We need a 2 kW AC servo motor for the top end of our range. Our customers build packaging lines and wood routers, and their fitters swap a dead motor on the night shift, so it has to go straight onto machines already in the field. That fixes the 176 mm square flange, the 114.3 mm register 3 mm deep, four M12 bolts on a 200 mm circle, and a plain 35 mm shaft with 75 mm usable for a clamping hub. Existing cables end in a MIL-DTL-5015 size 24 four-pole plug and a ten-pole round encoder plug. Bad connectors must be replaceable without cutting leads.

Ratings: 9.55 N m at 2000 rpm all day, 28.6 N m peak, 3000 rpm top speed. Our three-phase 200 V amplifier gives 11 A continuous and 35 A peak. Belts pull with up to 2058 N at the very end of the shaft, and screws push along it with 980 N. I want 20,000 hours from the bearings. Position must be absolute, 22 bits a turn, with the turns still counted when the mains is off (the amplifier has a battery). It runs in 40 °C air without a fan, bolted to an aluminium plate of 300 x 300 x 20 mm. IP67, except where the shaft comes out; wet users must be able to add a standard oil seal there. Keep it within 220 mm behind the flange face and 165 mm from the axis to the top of the power connector, unplugged. Mass 11 kg, so one fitter can lift it.

We plan on 20,000 a year at a works cost of 260 euros. We have our own machining, grinding, pressing, winding and assembly, and the usual outside suppliers for castings of every sort, forgings, extrusions, sheet metal, gears, plastics, rubber, circuit boards and plating.

**Design reasoning**

**What the shaft end asks for**

The belt pull sizes the bearings. With bearing centres 21 and 131 mm behind the flange face, the load at the shaft's end hangs 100 mm in front of a 110 mm span. The rear bearing carries 2058 × 100/110 = 1870 N and the front one 3930 N.

A 6308 in front (C 42.3 kN) has a basic life of (42.3/3.93)³ million turns, or 10,400 h at 2000 rpm. The rear 6305 (23.4 kN) has 16,300 h. A 6208 has the same bore but only about 32 kN, and would drop to some 4,500 h. With clean grease the chosen pair should pass 30,000 h, an estimate still to be tested.

The shaft is C45. Its most stressed section is the grinding undercut at the hub's shoulder, 34.5 mm across: 2058 N × 75 mm gives 38 MPa in bending.

**Short and wide, to stay inside 220 mm**

Torque goes with rotor diameter squared times length. The flange leaves room for a stator of 163 mm with a 112 mm bore, and a stack of 43 mm is then enough. Peak torque asks for 28.6/(2π × 0.056² × 0.043) = 34 kPa of shear at the bore.

A slimmer body of about 130 mm would leave a bore near 80 mm. The same shear then needs 43 × (112/80)² = 84 mm of stack, and the motor grows from 198 to about 239 mm. It loses.

**Twelve coils, ten poles**

Each of the twelve teeth carries its own coil, so end turns don't cross and stay short. A coil has 29 turns of 1.4 mm wire, with four coils in series a phase, in star. That should give about 1 N m an ampere, and so about 314/√3 = 181 V between lines at 3000 rpm, inside the 200 V supply at no load. The torque left at 3000 rpm has to be worked out with the winding's inductance; too little means fewer turns. At 9.6 A the copper carries 6.2 A/mm² and loses about 83 W hot (3 × 9.6² × 0.3 Ω).

The sheets are 0.5 mm M400-50A, stamped in a progressive die. Sheet of 0.35 mm would lose less, but takes 123 sheets instead of 86 and dearer steel. The cost aim settles it, and we accept an estimated 47 W of iron loss.

The rotor has two rows of ten NdFeB magnets on a steel core. Twelve slots and ten poles cog every 360/60 = 6°, so the rows are offset by half of that, 3°. A moulded PPS spacer sets pitch and offset. At 3000 rpm a 15 g magnet pulls outward with 0.015 × 0.053 × 314² = 78 N. Adhesive holds it at 0.13 MPa, where several are allowed even hot, with an aramid band over it. The air gap over the band is 0.5 mm. Both faces of the core are dished 14 mm deep, which saves about 0.7 kg.

**A frame that grips the stator when hot**

A one-piece cup of frame and flange would save a joint. But the frame is heated to 180 °C to go over the stator, and at that heat a steel bearing seat in the same casting would come loose. So the frame is a separate tube between two end shields.

It is extruded in 6063: a 5 mm wall beside solid corners is too uneven for a die casting, and the fins come free with the section. The fit is 0.24 mm tight. At 100 °C aluminium outgrows steel by 11.5e-6 × 163 × 80 = 0.15 mm, which leaves 0.09 mm, good for some 400 to 500 N m at a friction of 0.1.

The rear bearing's load bends the front joint with 1870 N × 108.5 mm = 203 N m. That puts at most 203/(2 × 0.092) = 1,100 N on the worst of four M6 screws.

**The register has to be the bearing cover**

The front bearing is 90 mm across and goes in from the front. Its cover's M5 screws sit on a 104 mm circle, and their heads reach 112.5 mm. A register turned on the flange itself would be a ring 0.9 mm thick around them. So the cover forms the register: one turned diameter fits the flange's recess and stands out 3 mm.

The cover seats on the flange and leaves 0.1 mm before the bearing's outer ring, so clamping the ring can't distort the register. A wave spring of 180 N behind the rear bearing takes up that play. The cover also has a 60 mm seat, 7.5 mm deep, for a 40 x 60 x 7 oil seal.

**Castings and bearing seats**

The flange and rear bracket have solid lugs and corners, so they are gravity die cast in A356 and turned. The thinner bearing cover, terminal box and encoder base are pressure die cast in A380. At 20,000 a year the dies pay.

At 85 °C a bare aluminium seat would open 0.056 mm more than the 90 mm bearing ring. Both bearings therefore sit in steel liners, shrunk in 0.09 mm tight.

**An encoder the shaft can't push around**

One count of 22 bits is 0.31 arc seconds. If the disc sat on the motor shaft, a sideways shift of 0.02 mm at the 27 mm track would read as 150 arc seconds. So the glass disc has its own spindle and two small bearings, driven through an Oldham coupling that lets the shaft move sideways. An optical main track between two verniers gives the angle. A magnet in the spindle feeds a turn counter that the battery keeps running when the mains is off.

A plain coupling could go back half a turn out after a repair. With ten poles that is 2.5 electrical turns: the torque would reverse and the motor run away. So each tongue is cut short at one end, where a stop closes the slider's slot. The base's four screws stand in a square, so a 2 mm pin in the rear bracket lets it on one way only. Any of these parts turned wrongly holds the encoder at least 2 mm off its seat.

The bracket's own four screws stand in a square too, and a 4 mm dowel in the frame sets which way it goes on. Hollowing the bracket's other three corners would save 14 g, but the dowel would drop into them and let the bracket seat turned. They are solid, so the dowel holds a turned bracket 5 mm off the frame.

**Leads that unplug**

Three 2 mm² leads run from the power receptacle down through a 28 x 21 mm window to a keyed plug on a ring-shaped board behind the coils. The earth lead ends at a screw in the terminal box. Unscrewed, the bracket draws back 40 mm on its leads, and comes off once the lead tie is snipped and the plug pulled. The encoder's harness unplugs under its cover.

**Keeping water out**

O-rings of 2 mm cord lie in 1.5 mm gaps at both frame joints, squeezed by about a quarter. Flat gaskets under the box and power receptacle are squeezed by a fifth. The bearing cover is bedded in liquid flange sealant, spread right round inside its screws, because bare metal faces won't hold back a metre of water. The bearings' own seals don't rub, because rubbing ones would add an estimated 50 W. The shaft's passage is therefore only shielded.

**Order of assembly**

1. Wind the stator, solder its board, impregnate it, and shrink the frame on.
2. Build the rotor, magnetise and balance it, and press on the rear bearing.
3. Press flange and front bearing on together, then fit the circlip, and the cover in its sealant.
4. Guide the rotor into the stator between centres, since the magnets pull it aside.
5. Plug in the leads, close the rear bracket, then fit the calibrated encoder and its cover.

**Check against the brief**

- Flange, register, bolts, shaft: met, 176 mm square, 13.5 mm holes on 200 mm, 35 mm with 75 mm usable. The register is held to 114.276–114.300 mm.
- Power connector: met, MS3102E24-22P. Encoder connector: ten pins, but its type must still be matched to the buyer's plug. Replacement without cutting leads: met, but for the power connector the rear bracket comes off. That parts the encoder's coupling, but bracket and coupling both go back one way only. If the encoder is unscrewed too, the play of its screws, 0.46 mm at a radius of 62 mm, can turn it by 0.4°. That is 2 electrical degrees, so the stored offset still serves. But while the coupling is parted, the shaft can make whole turns that the encoder doesn't count, so after either repair the machine's zero has to be set again.
- 9.55 and 28.6 N m, 2000 and 3000 rpm: to be tested. Estimates are 9.6 A continuous and 31 A peak, against 11 and 35 A.
- 2058 N radial: met for strength. The shaft's 38 MPa become 115 with a notch factor of 3, against about 200 MPa for C45 in rotating bending.
- 980 N thrust: met. The circlip (good for over 5 kN) and the flange's lip take it inward; outward, the cover's screws take about 290 N each with the spring's force, of a proof load of 8 kN.
- 20,000 h: to be tested. Basic life under the full belt pull alone is only 10,400 h. Clean grease should bring it past 30,000 h; if tests don't bear that out, a stronger front bearing is needed. The grease's own life still has to be worked out, and may call for a longer-lived grease.
- 22 bits, turns kept without mains: to be tested.
- 40 °C air without a fan, on the aluminium plate: to be tested. The winding is estimated at 105–125 °C.
- IP67 except at the shaft: to be tested, above all at the bearing cover, where only the sealant keeps the joint with the flange tight. Seat for an oil seal: met in size, but the lip would run at 6.3 m/s on soft C45, so the shaft's land must be hardened to about 55 HRC.
- Length: met, 198 of 220 mm. Height: met, 150 of 165 mm.
- Mass: missed. About 8.1 kg fixed and 4.4 kg turning make 12.5 kg. That is 1.5 kg over, twice what dishing the core saved, and I see no cheap way to lose it. A question to the buyer: may it weigh 12.5 kg, if one fitter can still lift it?
- 20,000 a year: the processes suit it, but cycle times for winding and encoder calibration aren't worked out yet.
- 260 euros: not costed, which must be done before release. The 0.5 mm sheet, extruded frame and standard bearings serve it.

Weak spots:

- At the loose end of the tolerances the stator fit is 0.16 mm, which leaves about 0.01 mm at 100 °C. That still holds some 47 N m, but 5 °C more would free it. The sheets' ±0.06 mm must be narrowed, and the fit needs a hot torque test.
- Inward thrust above the spring's force shifts the shaft by the front ring's 0.1 mm of play. If the buyer's screws can't bear that, the ring needs a fitted shim.
- The coupling's jaws are 0.02 mm tight, so their mould needs trimming at the first article.
- The winding has no temperature sensor; the amplifier has to work out its heat from the current.
- The encoder board runs near 90 °C by estimate, and its plugs are rated for 105 °C.

The model below still weighs 12.5 kg. I won't release it before the buyer has answered on the mass.

design.py (build123d, millimetres) builds the pieces and their assembly, and ends with product, the parts list, where each made piece names the folder of its shop programs. Its other words: bodies: what moves as one, the first standing still; joins: how the copies of a body hold; joints: a tree, each at 0 in the pose drawn; flexible: thin and springy; cables: drawn only; order: each copy with the way it comes from, and how far; show: about six seconds of the product at work; stands: false if it is held, hung or bolted down; mounted: what a wall, door or bench holds; in_place: wound, tied or threaded where it sits; yearly: how many are made in a year; spec: the ratings, loads, sizes and flows of such a product; drives: what moves each axis; tools: tool points with their payload; tolerances: datums, sizes and fits that matter, by piece. Part 1 of 3:

FILE: design.py
"""AC servo motor: 2 kW, 2000 rpm, 9.55 N m, 200 V class, twelve teeth, ten poles, optical absolute encoder.

Pieces are built with the motor's axis along z and y up. A station (..._AT) is measured back from the flange's face."""
import functools
import math

from build123d import *


# ---- Mounting face
FLANGE, FLANGE_CORNERS, FLANGE_T, FLANGE_EDGE_R = 176, 226, 16, 2
MOUNT_CIRCLE, MOUNT_HOLE = 200, 13.5  # four M12 screws
PILOT_D, PILOT_H = 114.3, 3  # 114.3 h7 x 3, the standard register of 176 and 180 mm servo flanges with PCD 200; the bearing cover forms it
FACE_RING_D, FACE_GROOVE_W, FACE_GROOVE_DEEP = 150, 3, 1.5  # the ring round the cover lies flush, edged by a groove, so that the motor seats in that register
SHAFT_D, SHAFT_OUT, SHOULDER_AT = 35, 79, -4  # 75 usable; a hub against the shoulder runs 1 clear of the cover

# ---- Stations
FRAME_AT, BRACKET_AT, BACK_AT, END_AT = 22.5, 112, 146.5, 198
FRAME_L, BRACKET_L = BRACKET_AT - FRAME_AT, BACK_AT - BRACKET_AT

# ---- Section of the body
BODY_HALF, CROWN = 87, 1  # the sides fall by CROWN toward their edges
TOP_HALF, SIDE_HALF, RELIEF_R, EDGE_R = 58.5, 56, 14, 1.2  # the reliefs clear ISO 7089 M12 washers
TUBE_R = 86.5  # floor of the grooves
SIDE_GROOVE_Y, SIDE_GROOVE_W = 35, 11
TOP_GROOVES_X, TOP_GROOVE_W = (19, 28, 37), 4.5
PLATE_RECESS_W, PLATE_RECESS_DEEP = 20, 0.6  # in the underside
TIE_R, TIE_ANGLE, TIE_HOLE, TIE_THREAD = 92, 30, 6.6, 14.5
NOTCH_W, NOTCH_DEEP = 19, 11
DOWEL_ANGLE, DOWEL_D, DOWEL_L, DOWEL_HOLE_DEEP = 60, 4, 10, 7
DOWEL_SLIP_D = 4.1  # in flange and rear bracket: the spigot centres them, and the dowel only clocks them
SPIGOT_D, SPIGOT_BORE, SPIGOT_L, SPIGOT_PLAY = 166, 158, 6, 0.04
CORD, THIN_CORD, GLAND_DEEP, GLAND_W, GLAND_FROM = 2, 1.5, 1.5, 2.65, 1.5  # O-rings and their groove
GASKET_T, GASKET_GAP = 1, 0.8  # the power receptacle's gasket, free and fitted

# ---- Castings
STOCK, DRAFT, CORE_DRAFT, CAST_R, LEAD_IN = 0.5, 1.2, 2, 1.5, 0.5
SHIELD_STOCK = 1.2  # on the two end shields, which are gravity die cast
RIB_T, BOSS_D = 3, 10
FIN_POCKET_D, FIN_VOID_D = 9.5, 6.4  # in the flange and in the extrusion; the rear bracket stays solid there, so that the dowel holds it off if it is turned

# ---- Bearings
# The rated 2058 N at the shaft's end puts 3930 N on the 6308 (C 42.3 kN) and 1870 N on the 6305 (C 23.4 kN). At 2000 rpm that is a basic life of
# 10,400 and 16,300 h, and over 30,000 h for the pair after ISO 281 (sealed, clean grease, 90 C). Their seals don't rub (2RZ), and their play is C3 for the tight seats on a warm shaft.
FRONT_BORE, FRONT_OD, FRONT_W, FRONT_AT = 40, 90, 23, 9.5  # 6308, the located one
REAR_BORE, REAR_OD, REAR_W, REAR_AT = 25, 62, 17, 122.5  # 6305, which slides against its spring
FRONT_END = FRONT_AT + FRONT_W
SEAT_PLAY, BEARING_GRIP = 0.02, 0.012  # housings H7, shaft k5
SLEEVE_T, SLEEVE_GRIP, FRONT_SLEEVE_L, REAR_SLEEVE_L = 2, 0.09, 24, 21  # steel liners; 0.03 or more of their grip is left at 85 C
SLEEVE_CLOSURE = 0.05  # a liner's bore closes by this much as it is shrunk in, and is turned so much larger
CLIP_GROOVE_D, CLIP_GROOVE_W, CLIP_T = 37.5, 1.85, 1.75  # DIN 471
SPRING_BORE, SPRING_D, SPRING_T, SPRING_ROOM = 53, 61, 0.6, 2.5

# ---- Bearing cover and the flange's hub
CAP_SEAT_AT, CAP_PLAY = 6, 0.012  # the cover lies this much under the pilot's size, and its recess this much over
RING_PLAY = 0.1  # in front of the outer ring, so that the cover seats on the flange and its pilot stays true; the wave spring holds the ring against the cover
CAP_BACK, CAP_END = CAP_SEAT_AT, FRONT_AT - RING_PLAY
CAP_SCREW_R, CAP_SCREW_HOLE, CAP_NOTCH_W, CAP_SCREW_AT, CAP_THREAD = 52, 5.5, 15, 2.5, 10
POCKET_R0, POCKET_R1, POCKET_RIB, POCKET_ANGLE, POCKET_DEEP, POCKET_EDGE_R = 34.5, 53, 4, 27.5, 6, 1
SEAL_SEAT_D, SEAL_SEAT_DEEP, PASSAGE_D = 60, 7.5, 42  # seat for an optional DIN 3760 oil seal 40 x 60 x 7
LIP_D, LIP_T, CAP_SPIGOT_D = 81, 3.5, 89.5  # the outer ring lies between the flange's lip and the cover's spigot
FRONT_HUB_R, WEB_AT, FACE_WALL = 52.5, 10, 4

# ---- Rear bracket
REAR_HUB_R, REAR_WALL, REAR_RIB_H = 38, 3.5, 11.5
RING_ROOM_D, RING_ROOM_Z = 160, 4.5  # bored round the connection board: 2.5 of air to its copper
PAD_Y = 94
WINDOW_W, WINDOW_L, WINDOW_R, WINDOW_AT = 28, 21, 4, 128  # way of the leads

# ---- Stator
TEETH, STATOR_D, STATOR_BORE, STATOR_AT = 12, 163, 112, 46
STATOR_GRIP = 0.24  # shrink fit: 0.09 is left at 100 C, which holds some 500 N m; 105 MPa in the frame at -15 C
SHEET_T, SHEETS = 0.5, 86
STACK = SHEET_T * SHEETS
TOOTH_W, TOOTH_Y0, TOOTH_Y1, SLOT_MOUTH, SHOE_X, YOKE_X = 14.5, 57.9, 72.4, 3.4, 13.4, 16.2
FRAME_BORE, FRAME_LEAD_BORE, STOP_L = 160, 164, 3
PAPER_T = 0.13  # slot paper under the bobbins: from wire to iron it is 3 or more by any gap
LINER_T, LINER_PLAY, LINER_DRAFT, CHEEK_H, FOOT_T, FOOT_Y = 1.4, PAPER_T + 0.03, 0.5, 20.5, 1, 76.2
LINER_WING = 2.9  # the bobbins line the yoke nearly to the slot's middle
COPPER_D, ENAMEL, WIRE_PITCH, LAYER_RISE = 1.4, 0.04, 1.55, 0.9
ROWS = (7, 7, 7, 7, 3)  # in each layer: 29 turns a coil, with 2.8 left between two coils for the winding needle
WIRE = COPPER_D + 2 * ENAMEL
FIRST_LAYER_X = TOOTH_W / 2 + LINER_T + WIRE_PITCH / 2
FIRST_ROW_Y = TOOTH_Y1 - LINER_T - WIRE_PITCH / 2
LEAD_BEND_R, LEAD_Z, LEAD_Y, LEAD_PAST = 2.2, 2.7, 74.9, 1.5
BOARD_T = 1.6
RING_D, RING_BORE, RING_AT, RING_HOLE = 156, 82, STATOR_AT + STACK + CHEEK_H, 1.7
COIL_ENDS = [(FIRST_LAYER_X, LEAD_Y), (-FIRST_LAYER_X - (len(ROWS) - 1) * WIRE_PITCH, FIRST_ROW_Y - (ROWS[-1] - 1) * WIRE_PITCH)]
# The power header lies on the connection board over one tooth, with its mouth toward -x; sizes are in that tooth's frame
HEADER_TOOTH, HEADER_X, HEADER_Y, HEADER_PITCH, PHASE_PIN_D, PHASE_HOLE = 7, 15.5, 53.5, 6.35, 2, 2.2
HEADER_L, HEADER_W, HEADER_H, HEADER_BACK, HEADER_WALL, PLUG_NOSE, PLUG_BODY = 20, 21, 10, 2, 1.2, 11.5, 13.5
PHASE_PINS = {phase: (HEADER_X, HEADER_Y + k * HEADER_PITCH) for phase, k in (("U", 1), ("V", 0), ("W", -1))}
PLUG_GRIP = 0.03  # of each plug's nose in its socket
# A push-mount cable tie in the connection board keeps the phase leads away from the shaft
STRAP_R, STRAP_ANGLE, STRAP_HOLE, STRAP_LOOP, STRAP_T, STRAP_W = 54, 30, 5, 6.6, 1, 2.5
STRAP_FOOT_D, STRAP_FOOT_T, ARROW_L, ARROW_STEM, ARROW_WING, ARROW_BARB = 8, 1.5, 6, 1.6, 0.7, 0.4

# ---- Rotor
POLES, MAGNET_ROWS, SKEW = 10, 2, 3
MAGNET_T, MAGNET_L, MAGNET_EDGE, MAGNET_ARC, BAND_T = 4.1, 22, 1.6, 31, 0.4
SPACER_T, SPACER_D, FINGER_T, SPACER_PLAY = 1, 108, 1.5, 0.05
MAGNETS_L = MAGNET_ROWS * MAGNET_L + SPACER_T
CORE_D, CORE_LIP_D, CORE_LIP_L, CORE_SEAT_D, CORE_GRIP, DISH_D, DISH_DEEP = 102, 105, 1, 42, 0.06, 76, 14
CORE_L, MAGNETS_AT = CORE_LIP_L + MAGNETS_L, STATOR_AT + (STACK - MAGNETS_L) / 2
CORE_AT = MAGNETS_AT - CORE_LIP_L
COLLAR_D, REAR_COLLAR_D = 49, 32  # the bearings' least abutments
SEAL_LAND_D, SEAL_LEAD_D, SEAL_LEAD_ANGLE = 39.9, 36.9, 30  # lead-in for the seal's lip after ISO 6194-1
UNDERCUT_W, UNDERCUT_DEEP = 1.6, 0.25  # run-out for the grinding wheel at each shoulder
TAIL_D, TAIL_FROM, TAIL_AT, TAIL_TONGUE, TONGUE_L = 20, REAR_AT + REAR_W + 0.5, 147, 10, 3.5  # two flats drive the encoder's coupling
CENTRE_D, CENTRE_MOUTH, CENTRE_DEEP = 3.2, 6.7, 7  # centre hole after DIN 332 A, at both ends

# ---- Terminal box: origin under the receptacle, z up, y toward the flange
BOX_X, BOX_AT = -17, 120
BOX_HALF, BOX_FRONT, BOX_BULGE, BOX_BACK, BOX_H, BOX_R, BOX_DRAFT, SKIRT_H = 25.5, 24, 1.5, 23, 27, 3, 2, 6
FEET_HALF, FOOT_SEAT_H, FOOT_RIB_H, FOOT_RIB_W = 41.5, 4.5, 7, 13
SHOULDER_HALF, SHOULDER_H, COVE_R, STEP_H = 31.5, 8.5, 4.5, 13
DRAIN_W, DRAIN_H = 14, 1.5
FOOT_SCREW_X, FOOT_SCREWS_AT, FOOT_HOLE, FOOT_THREAD = 36.5, (117.5, 141), 4.5, 9.5
BOX_ROOM, BOX_FLOOR, BOX_POST_D, BOX_PIN_D, BOX_PIN_H, APRON_WALL = 38.5, 4, 6.6, 4.6, 13, 2.6
EARTH_Y, EARTH_SEAT, EARTH_BOSS_D, EARTH_THREAD = 13, 7, 8.5, 8.5
BOX_SEAL_W, BOX_SEAL_T, BOX_RECESS_W, BOX_RECESS_DEEP = 3, 1.5, 3.5, 1.2  # a narrow gasket round the window; the feet bear on bare metal
# MIL-DTL-5015 shell 24, thread 1 1/2-18 UNEF
POWER_PLATE, POWER_PLATE_T, POWER_HOLES, POWER_D, POWER_PITCH, POWER_H, POWER_THREAD = 44.5, 3.2, 34.9, 38.1, 25.4 / 18, 28, 8
POWER_PINS, POWER_PIN_D, POWER_BACK_D, POWER_BACK_L, POWER_CUP_L = 12.5, 3.6, 34.9, 5, 9
LUG_T, LUG_L = 0.8, 11

# ---- Encoder
BASE_HALF, BASE_CLIP, BASE_T = 57, 38.5, 8
ENCODER_SCREW_R, BASE_SCREW_ANGLE, COVER_SCREW_ANGLE, ENCODER_HOLE, BASE_THREAD = 62, 38, 55, 4.5, 9.5
BASE_PILOT_D, BASE_PILOT_L, BASE_SEAL_D, BASE_FLOOR, COUPLING_ROOM_D = 40, 4, 45.4, 3.5, 30
BASE_RIM_R, BASE_RIM_T, BASE_RIM_H = 50.8, 3, 3
COVER_SEAL_BORE, COVER_GLAND_DEEP = 105, 1.6
POST_R, POST_ANGLE, POST_D, POST_THREAD = 39, 30, 7, 8
PIN_ANGLES, PIN_D, PIN_L, PIN_DEEP, PIN_HOLE = (210, 330), 2, 6, 4, 2.05  # two pins locate the board
BASE_PIN_R, BASE_PIN_HOLE, BASE_PIN_ROOM = 36.5, 2.5, 3  # a third, in the rear bracket, lets the base on one way only; its hole lies under a post
# The disc has a spindle and bearings of its own behind an Oldham coupling, so the motor shaft's play and bending don't reach it
SLIDER_D, SLIDER_T, JAW_T, JAW_H, JAW_GRIP, SLIDER_FLOAT = 22, 2.5, 3, 3, 0.02, 0.5
SLIDER_AT = TAIL_AT + SLIDER_FLOAT
TAIL_KEY, SPINDLE_KEY, KEY_PLAY, KEY_T = 6, 2, 1, 4  # each tongue ends this far from the axis on one side, before a stop in the slider's slot, and so engages one way only
SPINDLE_AT, SPINDLE_D, SPINDLE_TONGUE, SPINDLE_GRIP, SPINDLE_SLIP = SLIDER_AT + SLIDER_T + SLIDER_FLOAT, 10, 5, 0.01, 0.02
SPINDLE_OD, SPINDLE_W, SPINDLE_RIM, SPINDLE_BEARINGS_AT = 19, 5, (21, 1), (157, 169)  # flanged bearings F6800, and their outer faces
SPINDLE_COLLAR_D, DISC_SEAT_D, DISC_SEAT_T, DISC_SPIGOT_D, DISC_SPIGOT_L, SPINDLE_UNDERCUT = 12.5, 28, 2, 19.6, 2, 0.8
BOSS_R, BOSS_WALL = 13, 3.5  # the base's bearing boss
DISC_AT, DISC_D, DISC_BORE, DISC_T = 172, 64, 20, 1.1
# Radius, length and lines of the main track and the two verniers: 2.8 across in all, under windows 2 wide, in a beam of 3.8
TRACK_R, WINDOW_ARC = 27, 2
TRACKS = ((TRACK_R, 1, 64), (TRACK_R + 1.05, 0.7, 63), (TRACK_R - 1.05, 0.7, 56))
LAMP_D, LENS_D, LAMP_RIM_D, LAMP_L, LAMP_PITCH, LAMP_AT = 4.7, 3.8, 5.4, 6.5, 2.54, 163  # JEDEC TO-46
LAMP_SEAT_D, LAMP_SEAT_DEEP, LAMP_SLOT, LAMP_SLOT_DEEP = 5.5, 4, 4.2, 10  # the rim lies on the seat's floor; tab and leads lie in the slot
TURN_MAGNET_D, TURN_MAGNET_T, TURN_MAGNET_SEAT_D, TURN_MAGNET_SUNK = 8, 2, 8.1, 1
MASK_GAP, MASK_T, SENSOR_T, SENSOR_W = 0.6, 0.7, 1.8, 8
PCB_AT, PCB_D, PCB_HOLE = DISC_AT + DISC_T + MASK_GAP + MASK_T + SENSOR_T, 88, 3.2
SIGNAL_SOCKET, LAMP_SOCKET, SOCKET_PITCH, SOCKET_W, SOCKET_H, PLUG_H = (16, 20), (35, 0), 2, 3.7, 6, 8  # Molex Micro-Latch
COVER_AT = BACK_AT + BASE_T
COVER_H, COVER_R, COVER_WALL, COVER_EDGE_R, COVER_LUG_T, COVER_NOTCH, COVER_DRAFT = END_AT - COVER_AT, 53.8, 2.5, 3.5, 4, 11, 1
TURRET_HALF, TURRET_Y, SIGNAL_AT, SIGNAL_HOLES, SIGNAL_BORE = 17, 56.5, 182, 24, 13.5
SLOT_W, SLOT_H, SLOT_Y, SLOT_END, SLOT_WALL, INSERT_D, INSERT_L = 6.4, 4.5, 49.8, 5.5, 1.6, 4, 4
SIGNAL_PLATE, SIGNAL_PLATE_T, SIGNAL_D, SIGNAL_H, SIGNAL_BACK_L = 31, 2, 23, 19, 7
SIGNAL_SEAL_BORE, SIGNAL_GLAND_D, SIGNAL_GLAND_DEEP, TURRET_WALL = 15, 18.4, 1.2, 4.5
LOOP_AT, LOOP_R, LOOP_Y = 191, 15, -12  # the harness's slack, so that the cover lifts clear of its plug
LABEL_W, LABEL_H, LABEL_T, LABEL_AT, BACK_LABEL = 21, 19, 0.2, 67.5, (28, 21)
RATING_LABEL = (18, 60)

# ---- Standard parts
THREAD_PITCH = {3: 0.5, 4: 0.7, 5: 0.8, 6: 1}
CAP_HEAD = {3: (5.5, 2.5), 4: (7, 3), 5: (8.5, 4), 6: (10, 5)}  # ISO 4762: head, key
PAN_HEAD = {3: (5.6, 2.4), 4: (8, 3.1)}  # ISO 7045: head, height
WASHER = {4: (4.3, 9, 0.8), 6: (6.4, 12, 1.6)}  # ISO 7089
SPRING_WASHER = {3: (3.1, 5.6, 1), 4: (4.1, 7, 1.2), 6: (6.1, 9.9, 1.6)}  # DIN 7980, pressed flat


def slope(degrees):
    return math.tan(math.radians(degrees))


def polar(radius, angle):
    return radius * math.cos(math.radians(angle)), radius * math.sin(math.radians(angle))


def circle_of(radius, count, start):
    return [polar(radius, start + 360 * k / count) for k in range(count)]


def square_of(side):
    return [(i * side / 2, j * side / 2) for i, j in ((1, 1), (-1, 1), (-1, -1), (1, -1))]


TIES = circle_of(TIE_R, 4, TIE_ANGLE)
DOWEL = polar(TIE_R, DOWEL_ANGLE)
FIN_POCKETS = circle_of(TIE_R, 4, DOWEL_ANGLE)[1:]
MOUNTS = circle_of(MOUNT_CIRCLE / 2, 4, 45)
CAP_SCREWS = circle_of(CAP_SCREW_R, 4, 45)
BASE_SCREWS = circle_of(ENCODER_SCREW_R, 4, BASE_SCREW_ANGLE)
COVER_SCREWS = circle_of(ENCODER_SCREW_R, 4, COVER_SCREW_ANGLE)
POSTS = circle_of(POST_R, 3, POST_ANGLE)
PINS = [polar(POST_R, angle) for angle in PIN_ANGLES]
BASE_PIN = polar(BASE_PIN_R, POST_ANGLE)
FOOT_SCREWS = [(i * FOOT_SCREW_X, BOX_AT - at) for i in (-1, 1) for at in FOOT_SCREWS_AT]
FEET_FRONT, FEET_BACK = BOX_AT - BRACKET_AT, BOX_AT - BACK_AT


# ================================================================ Sketches and cutters that several pieces share

def outline(points, plane=Plane.XY):
    """A face through (u, v) corners; a third number rounds that corner."""
    with BuildSketch(plane) as s:
        Polygon(*[p[:2] for p in points], align=None)
        for u, v, r in (p for p in points if len(p) > 2):
            fillet(s.vertices().sort_by_distance((u, v, 0))[0], r)
    return s.sketch


def profile(points):
    """A half section through (radius, z) corners, to revolve about z."""
    return outline(points, Plane.XZ)


def tapped_hole(d, depth):
    """A blind thread that goes down from z = 0, with its tap drill 3 pitches deeper."""
    core, drilled = (d - THREAD_PITCH[d]) / 2, depth + 3 * THREAD_PITCH[d]
    with BuildPart() as p:
        revolve(profile([(0, 0), (d / 2, 0), (d / 2, -depth), (core, -depth), (core, -drilled), (0, -drilled - core / slope(59))]), Axis.Z)
    return p.part


def drilled_hole(d, depth):
    with BuildPart() as p:
        revolve(profile([(0, 0), (d / 2, 0), (d / 2, -depth), (0, -depth - d / 2 / slope(59))]), Axis.Z)
    return p.part


def dowel_hole(d):
    with BuildPart() as p:
        r = d / 2
        revolve(profile([(0, 0), (r + 0.3, 0), (r, -0.3), (r, -DOWEL_HOLE_DEEP), (0, -DOWEL_HOLE_DEEP - r / slope(59))]), Axis.Z)
    return p.part


def taper_pin(d, z0, z1, draft=CORE_DRAFT):
    """A core pin or boss that is d across at z0 and narrows toward z1."""
    with BuildPart() as p:
        revolve(profile([(0, z0), (d / 2, z0), (d / 2 - abs(z1 - z0) * slope(draft), z1), (0, z1)]), Axis.Z)
    return p.part


def cast_spigot(d, root, tip):
    """A spigot of diameter d with its stock, drafted toward its tip and rounded at its root."""
    r = d / 2 + SHIELD_STOCK
    foot, under = r + abs(tip - root) * slope(CORE_DRAFT), root - math.copysign(1, tip - root)
    with BuildPart() as p:
        revolve(profile([(0, under), (foot + CAST_R, under), (foot + CAST_R, root), (foot, root, CAST_R), (r, tip), (0, tip)]), Axis.Z)
    return p.part


def cast_pocket(field, top, floor, angle):
    """What a die forms between ribs: the field at top, narrowing toward floor, rounded there."""
    mouth = Plane((0, 0, top), z_dir=(0, 0, floor - top))
    with BuildPart() as p:
        extrude(field.moved(Pos(0, 0, top)), abs(floor - top), mouth.z_dir)
        draft(p.faces() - p.faces().filter_by(Plane.XY), mouth, angle)
        fillet(p.edges().filter_by_position(Axis.Z, floor - 0.01, floor + 0.01), CAST_R)
    return p.part


def cast_pockets(section, top, floor, angle=CORE_DRAFT):
    return [cast_pocket(field, top, floor, angle) for field in section.faces()]


def between_ribs(r0, r1, ribs, start, bosses=None, rib_t=RIB_T):
    """A ring that radial ribs and their bosses divide into fields."""
    with BuildSketch() as s:
        Circle(r1)
        Circle(r0, mode=Mode.SUBTRACT)
        with PolarLocations(r1, ribs, start):
            Rectangle(2 * (r1 - r0) + 2, rib_t, mode=Mode.SUBTRACT)
        if bosses:
            add(bosses, mode=Mode.SUBTRACT)
        fillet(s.vertices(), 2.8)
    return s.sketch


def bosses_of(radius, start, reach):
    """Four screw bosses, each drawn out by reach toward the axis."""
    with BuildSketch() as s:
        with PolarLocations(radius - reach / 2, 4, start):
            SlotCenterToCenter(reach, BOSS_D)
    return s.sketch


def body_section(pad_y=None):
    """The body's cross: crowned sides, flat top and underside, corners relieved for the mounting screws."""
    with BuildSketch() as s:
        Rectangle(2 * (BODY_HALF - CROWN), 2 * BODY_HALF)
        for side in (1, -1):
            with BuildLine():
                arc = ThreePointArc((side * (BODY_HALF - CROWN), -SIDE_HALF), (side * BODY_HALF, 0), (side * (BODY_HALF - CROWN), SIDE_HALF))
                Line(arc @ 1, arc @ 0)
            make_face()
        with GridLocations(2 * TOP_HALF + 60, 2 * SIDE_HALF + 60, 2, 2):
            RectangleRounded(60, 60, RELIEF_R, mode=Mode.SUBTRACT)
        if pad_y:
            with Locations((-TOP_HALF, BODY_HALF)):
                Rectangle(TOP_HALF + BOX_X + FEET_HALF, pad_y - BODY_HALF, align=Align.MIN)
        fillet([v for v in s.vertices() if (abs(v.X) > BODY_HALF - CROWN - 0.1 or abs(v.Y) > BODY_HALF - 0.1) and v.Y < BODY_HALF + 0.1], EDGE_R)
    return s.sketch


def encoder_section():
    corners = [(BASE_HALF, BASE_CLIP), (BASE_CLIP, BASE_HALF)]
    return outline([(v.X, v.Y, 2) for v in (Vector(c).rotate(Axis.Z, 90 * k) for k in range(4) for c in corners)])


def spigot_profile(face, way):
    """The turned spigot that stands out from face along way, from its end to its root."""
    r, end = (SPIGOT_D - SPIGOT_PLAY) / 2, face + way * SPIGOT_L
    return [(r - LEAD_IN, end), (r, end - way * LEAD_IN), (r, face)]


def gland(face, way):
    z0, z1 = face + way * GLAND_FROM, face + way * (GLAND_FROM + GLAND_W)
    return profile([(SPIGOT_D / 2 - GLAND_DEEP, z0), (SPIGOT_D / 2 + 1, z0), (SPIGOT_D / 2 + 1, z1), (SPIGOT_D / 2 - GLAND_DEEP, z1)])


# ================================================================ Housing

RECESS_R, FRONT_SEAT_R = (PILOT_D + CAP_PLAY) / 2, FRONT_OD / 2 + SLEEVE_T
FRONT_BORES = [(RECESS_R + LEAD_IN, 0), (RECESS_R, LEAD_IN), (RECESS_R, CAP_SEAT_AT), (FRONT_SEAT_R + LEAD_IN, CAP_SEAT_AT), (FRONT_SEAT_R, CAP_SEAT_AT + LEAD_IN),
               (FRONT_SEAT_R, FRONT_END), (LIP_D / 2 - 1, FRONT_END)]


def tie_notches():
    """Notches in the flange's edges that sink the tie screws."""
    with BuildPart() as p:
        with BuildSketch(Plane.XY.offset(-SHIELD_STOCK)):
            with PolarLocations(0, 4):
                with Locations((TIES[0][0] + 5, TIES[0][1])):
                    SlotCenterToCenter(10, NOTCH_W)
        extrude(amount=NOTCH_DEEP + SHIELD_STOCK, taper=CORE_DRAFT)
    return p.part


def face_groove():
    r, lean = FACE_RING_D / 2, (FACE_GROOVE_DEEP + SHIELD_STOCK) * slope(10)
    return profile([(r - lean, -SHIELD_STOCK), (r + FACE_GROOVE_W + lean, -SHIELD_STOCK), (r + FACE_GROOVE_W, FACE_GROOVE_DEEP, 0.8), (r, FACE_GROOVE_DEEP, 0.8)])


@functools.cache
def flange_casting():
    """The front flange as cast; the die parts at its face. Its solid lugs are too thick for pressure die casting: gravity die cast"""
    face, top, hub_top = -SHIELD_STOCK, FRAME_AT + SPIGOT_L + SHIELD_STOCK, FRONT_END + LIP_T
    rim, lean = SPIGOT_BORE / 2, slope(CORE_DRAFT)
    recess, seat, lip = RECESS_R - SHIELD_STOCK, FRONT_SEAT_R - SHIELD_STOCK, LIP_D / 2
    with BuildPart() as p:
        with BuildSketch(Plane.XY.offset(face)) as plate:
            Rectangle(FLANGE, FLANGE)
            Circle(FLANGE_CORNERS / 2, mode=Mode.INTERSECT)
            fillet(plate.vertices(), 4)
        extrude(amount=FLANGE_T - face, taper=DRAFT)
        fillet(p.faces().sort_by(Axis.Z)[-1].edges(), FLANGE_EDGE_R)
        with BuildSketch(Plane.XY.offset(FLANGE_T - FLANGE_EDGE_R)):
            add(body_section())
        extrude(amount=FRAME_AT + SHIELD_STOCK - FLANGE_T + FLANGE_EDGE_R, taper=DRAFT)
        add(cast_spigot(SPIGOT_D, FRAME_AT + SHIELD_STOCK, top))
        # Hollow back: eight ribs from the bearing's hub to the rim, lowered for the coils
        revolve(profile([(0, top), (0, FRAME_AT), (rim - 0.3, FRAME_AT, CAST_R), (rim, top)]), Axis.Z, mode=Mode.SUBTRACT)
        revolve(profile([(0, FRAME_AT), (FRONT_HUB_R, FRAME_AT), (FRONT_HUB_R - (hub_top - FRAME_AT) * lean, hub_top, CAST_R), (0, hub_top)]), Axis.Z)
        add(cast_pockets(between_ribs(FRONT_HUB_R, rim - 0.6, 8, 0, bosses_of(CAP_SCREW_R, 45, 10)), FRAME_AT + CAST_R, WEB_AT), mode=Mode.SUBTRACT)
        add(cast_pockets(between_ribs(recess + 5, FACE_RING_D / 2 - 2, 8, 0, rib_t=RIB_T + 5), WEB_AT, FACE_WALL - 1), mode=Mode.SUBTRACT)
        # Recess for the bearing cover, seat of the liner, and lip
        revolve(profile([(0, face), (recess, face), (recess - CAP_SEAT_AT * lean, CAP_SEAT_AT - SHIELD_STOCK, 1), (seat, CAP_SEAT_AT - SHIELD_STOCK),
                         (seat - FRONT_SLEEVE_L * slope(DRAFT), FRONT_END - SHIELD_STOCK, 1), (lip, FRONT_END - SHIELD_STOCK), (lip - LIP_T * lean, hub_top), (0, hub_top)]),
                Axis.Z, mode=Mode.SUBTRACT)
        revolve(face_groove(), Axis.Z, mode=Mode.SUBTRACT)
        add(tie_notches(), mode=Mode.SUBTRACT)
        for places, pin in ((MOUNTS, taper_pin(MOUNT_HOLE - 1, face, FLANGE_T)), (TIES, taper_pin(TIE_HOLE - 0.6, NOTCH_DEEP, FRAME_AT + SHIELD_STOCK)),
                            (FIN_POCKETS, taper_pin(FIN_POCKET_D, FRAME_AT + SHIELD_STOCK, FACE_WALL))):
            with Locations(*places):
                add(pin, mode=Mode.SUBTRACT)
    return p.part


def make_front_flange():
    far, top = FLANGE_CORNERS / 2 + 2, FRAME_AT + SPIGOT_L
    with BuildPart() as p:
        add(flange_casting())
        revolve(profile([(0, -10), (far, -10), (far, 0), *FRONT_BORES, (0, FRONT_END)]), Axis.Z, mode=Mode.SUBTRACT)
        revolve(profile([(SPIGOT_BORE / 2 - 2, top), *spigot_profile(FRAME_AT, 1), (far, FRAME_AT), (far, top + 5), (SPIGOT_BORE / 2 - 2, top + 5)]), Axis.Z, mode=Mode.SUBTRACT)
        revolve(gland(FRAME_AT, 1), Axis.Z, mode=Mode.SUBTRACT)
        for places, d in ((MOUNTS, MOUNT_HOLE), (TIES, TIE_HOLE)):
            with Locations(*places):
                Hole(d / 2)
        with Locations(*[Location((x, y, CAP_SEAT_AT), (180, 0, 0)) for x, y in CAP_SCREWS]):
            add(tapped_hole(5, CAP_THREAD), mode=Mode.SUBTRACT)
        with Locations((*DOWEL, FRAME_AT)):
            add(dowel_hole(DOWEL_SLIP_D), mode=Mode.SUBTRACT)
    return p.part


CAP_R = (PILOT_D - CAP_PLAY) / 2
CAP_BACK_CUT = [(CAP_SPIGOT_D / 2 - LEAD_IN, CAP_END), (CAP_SPIGOT_D / 2, CAP_END - LEAD_IN), (CAP_SPIGOT_D / 2, CAP_BACK), (CAP_R - LEAD_IN, CAP_BACK), (CAP_R, CAP_BACK - LEAD_IN)]
CAP_PILOT_CUT = [(CAP_R - LEAD_IN, -PILOT_H), (CAP_R, LEAD_IN - PILOT_H)]
SEAL_SEAT = [(SEAL_SEAT_D / 2 + LEAD_IN, -PILOT_H), (SEAL_SEAT_D / 2, LEAD_IN - PILOT_H), (SEAL_SEAT_D / 2, SEAL_SEAT_DEEP - PILOT_H),
             (PASSAGE_D / 2, SEAL_SEAT_DEEP - PILOT_H), (PASSAGE_D / 2, CAP_SEAT_AT + 1)]


def cover_cores():
    """Four pockets in the bearing cover's back, which thin it between the pockets in its face"""
    with BuildSketch() as s:
        with PolarLocations(POCKET_R0 + 2, 4, 45):
            RectangleRounded(6, CAP_NOTCH_W, 2.5)
    return cast_pockets(s.sketch, CAP_BACK + STOCK + 1, 0, 3)


@functools.cache
def bearing_cover_casting():
    """The pocketed bearing cover as cast; the die parts at its back."""
    back, end, floor, spigot = CAP_BACK + STOCK, CAP_END + STOCK, SEAL_SEAT_DEEP - PILOT_H - STOCK, CAP_SPIGOT_D / 2 + STOCK
    with BuildPart() as p:
        revolve(profile([(SEAL_SEAT_D / 2 - STOCK, -PILOT_H), (CAP_R + STOCK - 0.2, -PILOT_H), (CAP_R + STOCK + 0.2, back), (spigot + 0.2, back, 0.5), (spigot, end),
                         (LIP_D / 2, end), (LIP_D / 2 - 0.3, back, 1), (PASSAGE_D / 2 - STOCK - 0.3, back), (PASSAGE_D / 2 - STOCK, floor),
                         (SEAL_SEAT_D / 2 - STOCK - 0.4, floor, 1)]), Axis.Z)
        with BuildSketch(mode=Mode.PRIVATE) as pockets:
            with PolarLocations(0, 4):
                Polygon((0, 0), polar(PILOT_D, -POCKET_ANGLE), polar(PILOT_D, POCKET_ANGLE), align=None)
            for angle in (0, 90):
                Rectangle(PILOT_D, POCKET_RIB, angle, mode=Mode.SUBTRACT)
            Circle(POCKET_R1, mode=Mode.INTERSECT)
            Circle(POCKET_R0, mode=Mode.SUBTRACT)
            fillet(pockets.vertices(), 3)
        add(cast_pockets(pockets.sketch, -PILOT_H, POCKET_DEEP - PILOT_H, 10), mode=Mode.SUBTRACT)
        fillet([e for w in p.faces().filter_by(Plane.XY).sort_by(Axis.Z)[0].inner_wires() if len(w.edges()) > 1 for e in w.edges()], POCKET_EDGE_R)
        add(cover_cores(), mode=Mode.SUBTRACT)
        with BuildSketch(Plane.XY.offset(-PILOT_H)):
            with PolarLocations(CAP_SCREW_R + 10, 4, 45):
                SlotCenterToCenter(20, CAP_NOTCH_W)
        extrude(amount=CAP_SCREW_AT + PILOT_H, taper=4, mode=Mode.SUBTRACT)
        with Locations(*CAP_SCREWS):
            add(taper_pin(CAP_SCREW_HOLE + 0.4, CAP_SCREW_AT, back, 3), mode=Mode.SUBTRACT)
    return p.part


def make_bearing_cover():
    """One turned diameter fits the flange's recess and stands out as the pilot; the spigot locates the front bearing's outer ring."""
    with BuildPart() as p:
        add(bearing_cover_casting())
        revolve(profile([(0, CAP_END), *CAP_BACK_CUT, *CAP_PILOT_CUT[::-1], (CAP_R + 2, -PILOT_H), (CAP_R + 2, CAP_END + 2), (0, CAP_END + 2)]), Axis.Z, mode=Mode.SUBTRACT)
        revolve(profile([(0, -PILOT_H), *SEAL_SEAT, (0, CAP_SEAT_AT + 1)]), Axis.Z, mode=Mode.SUBTRACT)
    return p.part


def liner_radii(bearing):
    return (bearing + SEAT_PLAY + SLEEVE_CLOSURE) / 2, (bearing + SLEEVE_GRIP) / 2 + SLEEVE_T


def make_liner(bearing, length):
    """A steel seat for an outer ring, with its mouth at z = 0; bore and outside are given as turned, before shrinking in"""
    inner, outer = liner_radii(bearing)
    with BuildPart() as p:
        revolve(profile([(inner + LEAD_IN, 0), (outer, 0), (outer, length - LEAD_IN), (outer - LEAD_IN, length), (inner, length), (inner, LEAD_IN)]), Axis.Z)
    return p.part


def make_front_liner():
    return make_liner(FRONT_OD, FRONT_SLEEVE_L)


def make_rear_liner():
    return make_liner(REAR_OD, REAR_SLEEVE_L)


def frame_section():
    """The extruded section: a tube with fins, two wide grooves a side, six narrow ones above and below."""
    with BuildSketch() as grooves:
        with GridLocations(2 * BODY_HALF, 2 * SIDE_GROOVE_Y, 2, 2):
            Rectangle(40, SIDE_GROOVE_W)
        for x in TOP_GROOVES_X:
            with GridLocations(2 * x, 2 * BODY_HALF, 2, 2):
                Rectangle(TOP_GROOVE_W, 40)
        Circle(TUBE_R, mode=Mode.SUBTRACT)
    with BuildSketch() as s:
        add(body_section())
        plain = [Vector(v) for v in s.vertices()]
        add(grooves.sketch, mode=Mode.SUBTRACT)
        fillet([v for v in s.vertices() if all((Vector(v) - w).length > 0.01 for w in plain)], 0.7)
        with Locations((0, -BODY_HALF)):
            Rectangle(PLATE_RECESS_W, 2 * PLATE_RECESS_DEEP, mode=Mode.SUBTRACT)
        Circle(FRAME_BORE / 2, mode=Mode.SUBTRACT)
        with Locations(*FIN_POCKETS):
            Circle(FIN_VOID_D / 2, mode=Mode.SUBTRACT)
    return s.sketch


STATOR_SEAT_R, STATOR_STOP = (STATOR_D - STATOR_GRIP) / 2, STATOR_AT + STACK - FRAME_AT
SPIGOT_SEAT = [(SPIGOT_D / 2 + 0.5, 0), (SPIGOT_D / 2, 1.2), (SPIGOT_D / 2, SPIGOT_L + 0.5)]
FRAME_FRONT_BORE = [*SPIGOT_SEAT, (FRAME_LEAD_BORE / 2, SPIGOT_L + 0.5), (FRAME_LEAD_BORE / 2, STATOR_STOP - STACK - 2.5), (STATOR_SEAT_R, STATOR_STOP - STACK - 0.5),
                    (STATOR_SEAT_R, STATOR_STOP), (FRAME_BORE / 2 - 1, STATOR_STOP)]
FRAME_REAR_BORE = [*[(r, FRAME_L - z) for r, z in SPIGOT_SEAT[:2]], (SPIGOT_D / 2, STATOR_STOP + STOP_L), (FRAME_BORE / 2 - 1, STATOR_STOP + STOP_L)]

FAR_SIDE = Plane((BODY_HALF, 0, STATOR_STOP - STACK / 2), x_dir=(0, 1, 0), z_dir=(1, 0, 0))  # place of the rating label


def make_frame():
    with BuildPart() as p:
        extrude(frame_section(), FRAME_L)
        revolve(profile([(0, 0), *FRAME_FRONT_BORE, *FRAME_REAR_BORE[::-1], (0, FRAME_L)]), Axis.Z, mode=Mode.SUBTRACT)
        for z, turn in ((0, 180), (FRAME_L, 0)):
            with Locations(*[Location((x, y, z), (turn, 0, 0)) for x, y in TIES]):
                add(tapped_hole(6, TIE_THREAD), mode=Mode.SUBTRACT)
            with Locations(Location((*DOWEL, z), (turn, 0, 0))):
                add(dowel_hole(DOWEL_D), mode=Mode.SUBTRACT)
    return p.part


SPRING_Z, REAR_SEAT_R = REAR_AT + REAR_W + SPRING_ROOM - BRACKET_AT, REAR_OD / 2 + SLEEVE_T
REAR_HUB_Z = SPRING_Z - REAR_SLEEVE_L
REAR_SEAT = [(REAR_SEAT_R + LEAD_IN, REAR_HUB_Z), (REAR_SEAT_R, REAR_HUB_Z + LEAD_IN), (REAR_SEAT_R, SPRING_Z), (BASE_PILOT_D / 2, SPRING_Z), (BASE_PILOT_D / 2, BRACKET_L + 1)]
BASE_SEAT = [(BASE_SEAL_D / 2, BRACKET_L), (BASE_SEAL_D / 2, BRACKET_L - GLAND_DEEP), (BASE_PILOT_D / 2 + 0.3, BRACKET_L - GLAND_DEEP), (BASE_PILOT_D / 2, BRACKET_L - GLAND_DEEP - 0.3)]
PAD = Plane((BOX_X, PAD_Y, BOX_AT - BRACKET_AT), x_dir=(1, 0, 0), z_dir=(0, 1, 0))  # the terminal box's frame on the rear bracket


def window_section(grow=0):
    with BuildSketch() as s:
        with Locations((0, BOX_AT - WINDOW_AT)):
            RectangleRounded(WINDOW_W + 2 * grow, WINDOW_L + 2 * grow, WINDOW_R + grow)
    return s.sketch


def lead_window(past=3):
    """The way of the leads through the rear bracket's pad, formed by a slide"""
    with BuildPart() as p:
        with BuildSketch(PAD):
            add(window_section())
        extrude(amount=-26, taper=CORE_DRAFT)
        extrude(PAD * window_section(), past, taper=-CORE_DRAFT)
    return p.part


@functools.cache
def bracket_room():
    """The rear bracket's hollow front: four ribs, with bosses for the encoder's screws, run from the bearing's hub to the rim"""
    end, floor, rim, hub = -SPIGOT_L - SHIELD_STOCK, BRACKET_L - REAR_WALL, SPIGOT_BORE / 2, REAR_HUB_Z - SHIELD_STOCK
    crest = floor - REAR_RIB_H
    inner, outer = REAR_HUB_R + (crest - hub) * slope(CORE_DRAFT), rim - (crest - end) * slope(DRAFT)
    with BuildPart() as p:
        revolve(profile([(0, end), (rim, end), (outer, crest), (inner, crest), (REAR_HUB_R, hub), (0, hub)]), Axis.Z)
        add(cast_pockets(between_ribs(inner, outer, 4, BASE_SCREW_ANGLE, bosses_of(ENCODER_SCREW_R, BASE_SCREW_ANGLE, 1)), crest, floor))
    return p.part


@functools.cache
def bracket_casting():
    """The rear bracket as cast; the die parts at the joint face. Its fins and pad are too thick for pressure die casting: gravity die cast"""
    face, back, end = -SHIELD_STOCK, BRACKET_L + SHIELD_STOCK, -SPIGOT_L - SHIELD_STOCK
    hub = REAR_HUB_Z - SHIELD_STOCK
    with BuildPart() as p:
        with BuildSketch(Plane.XY.offset(face)):
            add(body_section(PAD_Y + 2))
        extrude(amount=back - face, taper=DRAFT)
        add(cast_spigot(SPIGOT_D, face, end))
        add(bracket_room(), mode=Mode.SUBTRACT)
        seat = REAR_SEAT_R - SHIELD_STOCK
        revolve(profile([(0, hub), (seat, hub), (seat - 20 * slope(DRAFT), SPRING_Z - SHIELD_STOCK, 1), (BASE_PILOT_D / 2 - SHIELD_STOCK, SPRING_Z - SHIELD_STOCK),
                         (BASE_PILOT_D / 2 - SHIELD_STOCK - 0.3, back), (0, back)]), Axis.Z, mode=Mode.SUBTRACT)
        add(lead_window(), mode=Mode.SUBTRACT)
        with Locations(*TIES):
            add(taper_pin(TIE_HOLE - 0.4, face, back, 1), mode=Mode.SUBTRACT)
    return p.part


def make_rear_bracket():
    far = FLANGE_CORNERS / 2 + 2
    with BuildPart() as p:
        add(bracket_casting())
        revolve(profile([(0, -10), (far, -10), (far, 0), *spigot_profile(0, -1)[::-1], (REAR_HUB_R + 2, -SPIGOT_L), (REAR_HUB_R + 2, REAR_HUB_Z), *REAR_SEAT[:-1],
                         *BASE_SEAT[::-1], (far, BRACKET_L), (far, BRACKET_L + 2), (0, BRACKET_L + 2)]), Axis.Z, mode=Mode.SUBTRACT)
        revolve(gland(0, -1), Axis.Z, mode=Mode.SUBTRACT)
        with Locations((0, 0, RING_ROOM_Z)):
            Cylinder(RING_ROOM_D / 2, RING_ROOM_Z + SPIGOT_L, align=(Align.CENTER, Align.CENTER, Align.MAX), mode=Mode.SUBTRACT)
        with Locations(PAD):
            Box(120, 80, 5, align=(Align.CENTER, Align.CENTER, Align.MIN), mode=Mode.SUBTRACT)
            with Locations(*FOOT_SCREWS):
                add(tapped_hole(4, FOOT_THREAD), mode=Mode.SUBTRACT)
        with Locations(*TIES):
            Hole(TIE_HOLE / 2)
        with Locations(*[(x, y, BRACKET_L) for x, y in BASE_SCREWS]):
            add(tapped_hole(4, BASE_THREAD), mode=Mode.SUBTRACT)
        with Locations((*BASE_PIN, BRACKET_L)):
            add(drilled_hole(PIN_D, PIN_DEEP + 1), mode=Mode.SUBTRACT)
        with Locations(Location((*DOWEL, 0), (180, 0, 0))):
            add(dowel_hole(DOWEL_SLIP_D), mode=Mode.SUBTRACT)
    return p.part


def feet_section():
    return outline([(x, y, 1.5) for x, y in ((-FEET_HALF, FEET_BACK), (FEET_HALF, FEET_BACK), (FEET_HALF, FEET_FRONT), (-FEET_HALF, FEET_FRONT))])


def tower_section(back):
    with BuildSketch() as s:
        with BuildLine():
            Polyline((-BOX_HALF, BOX_FRONT), (-BOX_HALF, back), (BOX_HALF, back), (BOX_HALF, BOX_FRONT))
            ThreePointArc((BOX_HALF, BOX_FRONT), (0, BOX_FRONT + BOX_BULGE), (-BOX_HALF, BOX_FRONT))
        make_face()
        fillet(s.vertices(), BOX_R)
    return s.sketch


def box_room_section():
    with BuildSketch() as s:
        Rectangle(BOX_ROOM, BOX_ROOM)
        with Locations(*square_of(POWER_HOLES)):
            Circle(BOX_POST_D / 2, mode=Mode.SUBTRACT)
        fillet(s.vertices(), 2.4)
    return s.sketch


def box_cores():
    """What the lower die forms in the terminal box: the drain in the apron's edge; the leads' window, a hollow in the apron, and a pin under each post"""
    with BuildPart() as p:
        with BuildSketch(Plane.XY.offset(-STOCK)):
            add(window_section())
        extrude(amount=BOX_FLOOR + STOCK + 2, taper=CORE_DRAFT)
        with BuildSketch(Plane.XY.offset(-SKIRT_H)) as hollow:
            with Locations((0, FEET_FRONT + 0.8 + APRON_WALL)):
                Rectangle(2 * (BOX_HALF - APRON_WALL), BOX_FRONT - FEET_FRONT - 2 * APRON_WALL, align=(Align.CENTER, Align.MIN))
            with Locations((0, EARTH_Y)):
                Circle(EARTH_BOSS_D / 2, mode=Mode.SUBTRACT)
            fillet(hollow.vertices(), 1.5)
        extrude(amount=SKIRT_H + 0.5, taper=3)
        with BuildSketch(Plane.XY.offset(-SKIRT_H)):
            with Locations((0, BOX_FRONT)):
                Rectangle(DRAIN_W, 4 * APRON_WALL)
        extrude(amount=DRAIN_H, taper=30)
        with Locations(*square_of(POWER_HOLES + 1.5)):
            add(taper_pin(BOX_PIN_D, -STOCK, BOX_PIN_H))
    return p.part


@functools.cache
def box_casting():
    """The terminal box as cast: a tower on two feet, whose front hangs down over the frame; the die parts under the feet."""
    sole, middle, length = Plane.XY.offset(-STOCK), (FEET_FRONT + FEET_BACK) / 2, FEET_FRONT - FEET_BACK
    with BuildPart() as p:
        with BuildSketch(sole):
            add(tower_section(-BOX_BACK))
        extrude(amount=BOX_H + 2 * STOCK, taper=BOX_DRAFT)
        with BuildSketch(sole):
            add(tower_section(FEET_FRONT + 0.6))
        extrude(amount=STOCK - SKIRT_H, taper=BOX_DRAFT)
        with BuildSketch(sole):
            add(feet_section())
        extrude(amount=FOOT_SEAT_H + STOCK, taper=BOX_DRAFT)
        with BuildSketch(sole):
            with Locations((0, middle)):
                Rectangle(2 * SHOULDER_HALF, length)
        shoulders = extrude(amount=SHOULDER_H + STOCK, taper=BOX_DRAFT, mode=Mode.PRIVATE)
        with BuildSketch(Plane.XZ):
            with Locations(*[(s * SHOULDER_HALF, FOOT_SEAT_H + COVE_R) for s in (1, -1)]):
                Circle(COVE_R)
        add(shoulders - extrude(amount=length, both=True, mode=Mode.PRIVATE))  # coves blend the feet into the tower
        with BuildSketch(sole):
            with Locations((0, middle)):
                RectangleRounded(2 * FEET_HALF, FOOT_RIB_W, 1.5)
        extrude(amount=FOOT_RIB_H + STOCK, taper=BOX_DRAFT)
        with BuildSketch(sole):
            with Locations((0, FEET_BACK + 5)):
                RectangleRounded(2 * (BOX_HALF - 1), 10, 1.5)
        extrude(amount=STEP_H + STOCK, taper=BOX_DRAFT)
        # Room for the receptacle's back between four posts, the earth screw's boss, and cores from below
        add(cast_pockets(box_room_section(), BOX_H + STOCK, BOX_FLOOR, DRAFT), mode=Mode.SUBTRACT)
        with Locations((0, EARTH_Y)):
            add(taper_pin(EARTH_BOSS_D + 0.4, BOX_FLOOR, EARTH_SEAT + STOCK, 4))
        add(box_cores(), mode=Mode.SUBTRACT)
        with Locations(*square_of(POWER_HOLES)):
            add(taper_pin(2.3, BOX_H + STOCK, BOX_H - POWER_THREAD + 1), mode=Mode.SUBTRACT)
        with Locations(*FOOT_SCREWS):
            add(taper_pin(FOOT_HOLE + 0.5, -STOCK, FOOT_SEAT_H, 3), mode=Mode.SUBTRACT)
    return p.part


def make_terminal_box():
    with BuildPart() as p:
        add(box_casting())
        split(bisect_by=Plane.XY.offset(BOX_H), keep=Keep.BOTTOM)
        with Locations((0, FEET_FRONT + 0.3, 0)):
            Box(100, 50, 5, align=(Align.CENTER, Align.MAX, Align.MAX), mode=Mode.SUBTRACT)
        with Locations(*[(x, y, BOX_H) for x, y in square_of(POWER_HOLES)]):
            add(tapped_hole(3, POWER_THREAD), mode=Mode.SUBTRACT)
        extrude(window_section(BOX_RECESS_W), BOX_RECESS_DEEP, mode=Mode.SUBTRACT)
        with Locations((0, EARTH_Y, EARTH_SEAT)):
            Cylinder(EARTH_BOSS_D / 2 + 0.5, 2 * STOCK, align=(Align.CENTER, Align.CENTER, Align.MIN), mode=Mode.SUBTRACT)  # spot face
            add(tapped_hole(4, EARTH_THREAD), mode=Mode.SUBTRACT)
    return p.part

# ================================================================ Stator

def slot_section():
    """The slot between two teeth, about the y axis."""
    flank = [Vector(x, y).rotate(Axis.Z, -180 / TEETH) for x, y in ((-SHOE_X, TOOTH_Y0 - 1), (1 - SHOE_X, TOOTH_Y0), (-TOOTH_W / 2, TOOTH_Y0), (-TOOTH_W / 2, TOOTH_Y1), (-YOKE_X, TOOTH_Y1))]
    side = [(SLOT_MOUTH / 2, STATOR_BORE / 2 - 1), (SLOT_MOUTH / 2, flank[0].Y), *[(v.X, v.Y) for v in flank[1:]]]
    return outline(side + [(-x, y) for x, y in side[::-1]])


def make_stator_lamination():
    """One sheet of the core: twelve teeth with shoes. Stamped closed and needle-wound, not as a chain of teeth that is wound open"""
    with BuildPart() as p:
        with BuildSketch():
            Circle(STATOR_D / 2)
            Circle(STATOR_BORE / 2, mode=Mode.SUBTRACT)
            with PolarLocations(0, TEETH, 180 / TEETH):
                add(slot_section(), mode=Mode.SUBTRACT)
        extrude(amount=SHEET_T)
    return p.part


def slot_wall(off):
    """The line that lies off from the iron along a tooth's shoe, flank and yoke, and on along the slot's floor."""
    end = Vector(YOKE_X, TOOTH_Y1) + Vector(LINER_WING, -off).rotate(Axis.Z, -180 / TEETH)
    return [(SHOE_X, TOOTH_Y0 + off), (TOOTH_W / 2 + off, TOOTH_Y0 + off), (TOOTH_W / 2 + off, TOOTH_Y1 - off), (YOKE_X - off * slope(90 / TEETH), TOOTH_Y1 - off), (end.X, end.Y)]


def make_slot_paper():
    """Lines one slot from shoe to shoe, and so covers the joint between the half bobbins."""
    walls = []
    for off in (0, PAPER_T):
        side = [Vector(xy).rotate(Axis.Z, 180 / TEETH) for xy in slot_wall(off)[:-1]]
        walls.append([(v.X, v.Y) for v in side] + [(-v.X, v.Y) for v in side[::-1]])
    with BuildPart() as p:
        extrude(outline(walls[0] + walls[1][::-1]), STACK, (0, 0, 1))
    return p.part


def make_tooth_insulator():
    """Half a bobbin: an arch between two cheeks on the tooth's end (z = 0), and two liners that reach to the middle of the slots."""
    x0, y0, y1 = TOOTH_W / 2 + LINER_PLAY, TOOTH_Y0 + LINER_PLAY, TOOTH_Y1 - LINER_PLAY
    x1, outer = TOOTH_W / 2 + LINER_T, TOOTH_Y1 - LINER_T
    near, far = slot_wall(LINER_PLAY), slot_wall(LINER_T)
    wing = far[3:] + near[:2:-1]
    with BuildPart() as p:
        with BuildSketch():
            for s in (1, -1):
                add(outline([(s * x, y) for x, y in (far + near[::-1])[::s]]))
        extrude(amount=0.1 - STACK / 2, taper=LINER_DRAFT)
        with BuildSketch():
            with Locations((0, y0)):
                Rectangle(2 * SHOE_X, LINER_T - LINER_PLAY, align=(Align.CENTER, Align.MIN))
            Polygon(*wing, *[(-x, y) for x, y in wing[::-1]], align=None)
        extrude(amount=CHEEK_H, taper=LINER_DRAFT)
        with BuildSketch(Plane.XZ.offset(-y0 - LINER_T / 2)):
            Circle(x1)
            Circle(x0, mode=Mode.SUBTRACT)
            Rectangle(30, 15, align=(Align.CENTER, Align.MAX), mode=Mode.SUBTRACT)
        extrude(amount=-(y1 - y0 - LINER_T))
        # The first lead leaves through a notch, over a foot that keeps it off the yoke
        with Locations((0, y1 - LINER_T / 2, 0)):
            Box(2 * (FIRST_LAYER_X + 3), FOOT_Y - y1 + LINER_T / 2, FOOT_T, align=(Align.CENTER, Align.MIN, Align.MIN))
        notch, flare = WIRE / 2 + 0.15, CHEEK_H * slope(1)
        extrude(outline([(FIRST_LAYER_X - notch, FOOT_T), (FIRST_LAYER_X + notch, FOOT_T), (FIRST_LAYER_X + notch + flare, CHEEK_H), (FIRST_LAYER_X - notch - flare, CHEEK_H)],
                        Plane.XZ.offset(-outer + 0.1)), amount=3, dir=(0, 1, 0), mode=Mode.SUBTRACT)
    return p.part


def coil_passes():
    """The wire's straight passes along the tooth, in winding order: (side, layer, row)."""
    passes, side = [], 1
    for layer, count in enumerate(ROWS):
        rows = list(range(count))[::-1 if layer % 2 else 1]
        for row in ([r for r in rows for _ in range(2)][bool(layer):]):
            passes.append((side, layer, row))
            side = -side
    return passes


def coil_path():
    """The wire as (start, end) of each straight; a quarter turn joins the first three, a half turn the others. z = 0 is the middle of the stack."""
    top, out = STACK / 2 + CHEEK_H + BOARD_T + LEAD_PAST, STACK / 2 + LEAD_Z
    passes = coil_passes()
    turns = [-a[0] * (STACK / 2 + LAYER_RISE * max(a[1], b[1])) for a, b in zip(passes, passes[1:])]
    heights = [out - LEAD_BEND_R, *turns, top]
    straights = [((FIRST_LAYER_X, LEAD_Y, top), (FIRST_LAYER_X, LEAD_Y, out + LEAD_BEND_R)), ((FIRST_LAYER_X, LEAD_Y - LEAD_BEND_R, out), (FIRST_LAYER_X, FIRST_ROW_Y + LEAD_BEND_R, out))]
    for (side, layer, row), z0, z1 in zip(passes, heights, heights[1:]):
        x, y = side * (FIRST_LAYER_X + layer * WIRE_PITCH), FIRST_ROW_Y - row * WIRE_PITCH
        straights.append(((x, y, z0), (x, y, z1)))
    return [(Vector(a), Vector(b)) for a, b in straights]


def make_coil():
    straights = coil_path()
    with BuildPart() as p:
        with BuildLine() as wire:
            for (a, b), (c, _) in zip(straights, straights[1:]):
                Line(a, b)
                TangentArc(b, c, tangent=(b - a).normalized())
            Line(*straights[-1])
        with BuildSketch(Plane(straights[0][0])):
            Circle(WIRE / 2)
        sweep(path=wire.wire())
    return p.part


def make_connection_board():
    """Joins the coils into three phases in star."""
    with BuildPart() as p:
        with BuildSketch():
            Circle(RING_D / 2)
            Circle(RING_BORE / 2, mode=Mode.SUBTRACT)
            with PolarLocations(0, TEETH):
                with Locations(*COIL_ENDS):
                    Circle(RING_HOLE / 2, mode=Mode.SUBTRACT)
            with Locations(Rot(0, 0, 360 * HEADER_TOOTH / TEETH)):
                with Locations(*PHASE_PINS.values()):
                    Circle(PHASE_HOLE / 2, mode=Mode.SUBTRACT)
            with Locations(polar(STRAP_R, STRAP_ANGLE)):
                Circle(STRAP_HOLE / 2, mode=Mode.SUBTRACT)
        extrude(amount=BOARD_T)
    return p.part


# ================================================================ Rotor

CORE_SEAT_AT, CORE_SEAT_END = CORE_AT + DISH_DEEP, CORE_AT + CORE_L - DISH_DEEP
# Each length of the shaft: diameter, from, to. All behind the seal land
SHAFT_STEPS = [(SHAFT_D + 0.005, -SHAFT_OUT, SHOULDER_AT), (SEAL_LAND_D, SHOULDER_AT, FRONT_AT - 1), (FRONT_BORE + BEARING_GRIP, FRONT_AT - 1, FRONT_END),
               (COLLAR_D, FRONT_END, CORE_SEAT_AT), (CORE_SEAT_D + CORE_GRIP, CORE_SEAT_AT, CORE_SEAT_END), (REAR_COLLAR_D, CORE_SEAT_END, REAR_AT),
               (REAR_BORE + BEARING_GRIP, REAR_AT, TAIL_FROM), (TAIL_D, TAIL_FROM, TAIL_AT)]
# Grooves in the output half and in the tail half: floor radius, from, to
FRONT_GROOVES = [(SHAFT_D / 2 - UNDERCUT_DEEP, SHOULDER_AT - UNDERCUT_W, SHOULDER_AT), (CLIP_GROOVE_D / 2, FRONT_AT - CLIP_GROOVE_W, FRONT_AT),
                 (FRONT_BORE / 2 - UNDERCUT_DEEP, FRONT_END - UNDERCUT_W, FRONT_END)]
REAR_GROOVES = [(REAR_BORE / 2 - UNDERCUT_DEEP, REAR_AT, REAR_AT + UNDERCUT_W), (CORE_SEAT_D / 2 - UNDERCUT_DEEP, CORE_SEAT_AT, CORE_SEAT_AT + UNDERCUT_W)]


def shaft_profile():
    """(radius, z) from the output end to the tail; every outer corner is chamfered, and the seal land begins with a cone."""
    points = []
    for before, (d, z0, z1), after in zip([(0,), *SHAFT_STEPS], SHAFT_STEPS, [*SHAFT_STEPS[1:], (0,)]):
        rise, angle = ((d - SEAL_LEAD_D) / 2, SEAL_LEAD_ANGLE) if d == SEAL_LAND_D else (LEAD_IN, 45)
        points += [(d / 2 - rise, z0), (d / 2, z0 + rise / slope(angle))] if d > before[0] + 1 else [(d / 2, z0)]
        points += [(d / 2, z1 - LEAD_IN), (d / 2 - LEAD_IN, z1)] if d > after[0] + 1 else [(d / 2, z1)]
    return points


def groove(r, z0, z1):
    return profile([(r, z0), (r + 5, z0), (r + 5, z1), (r, z1)])
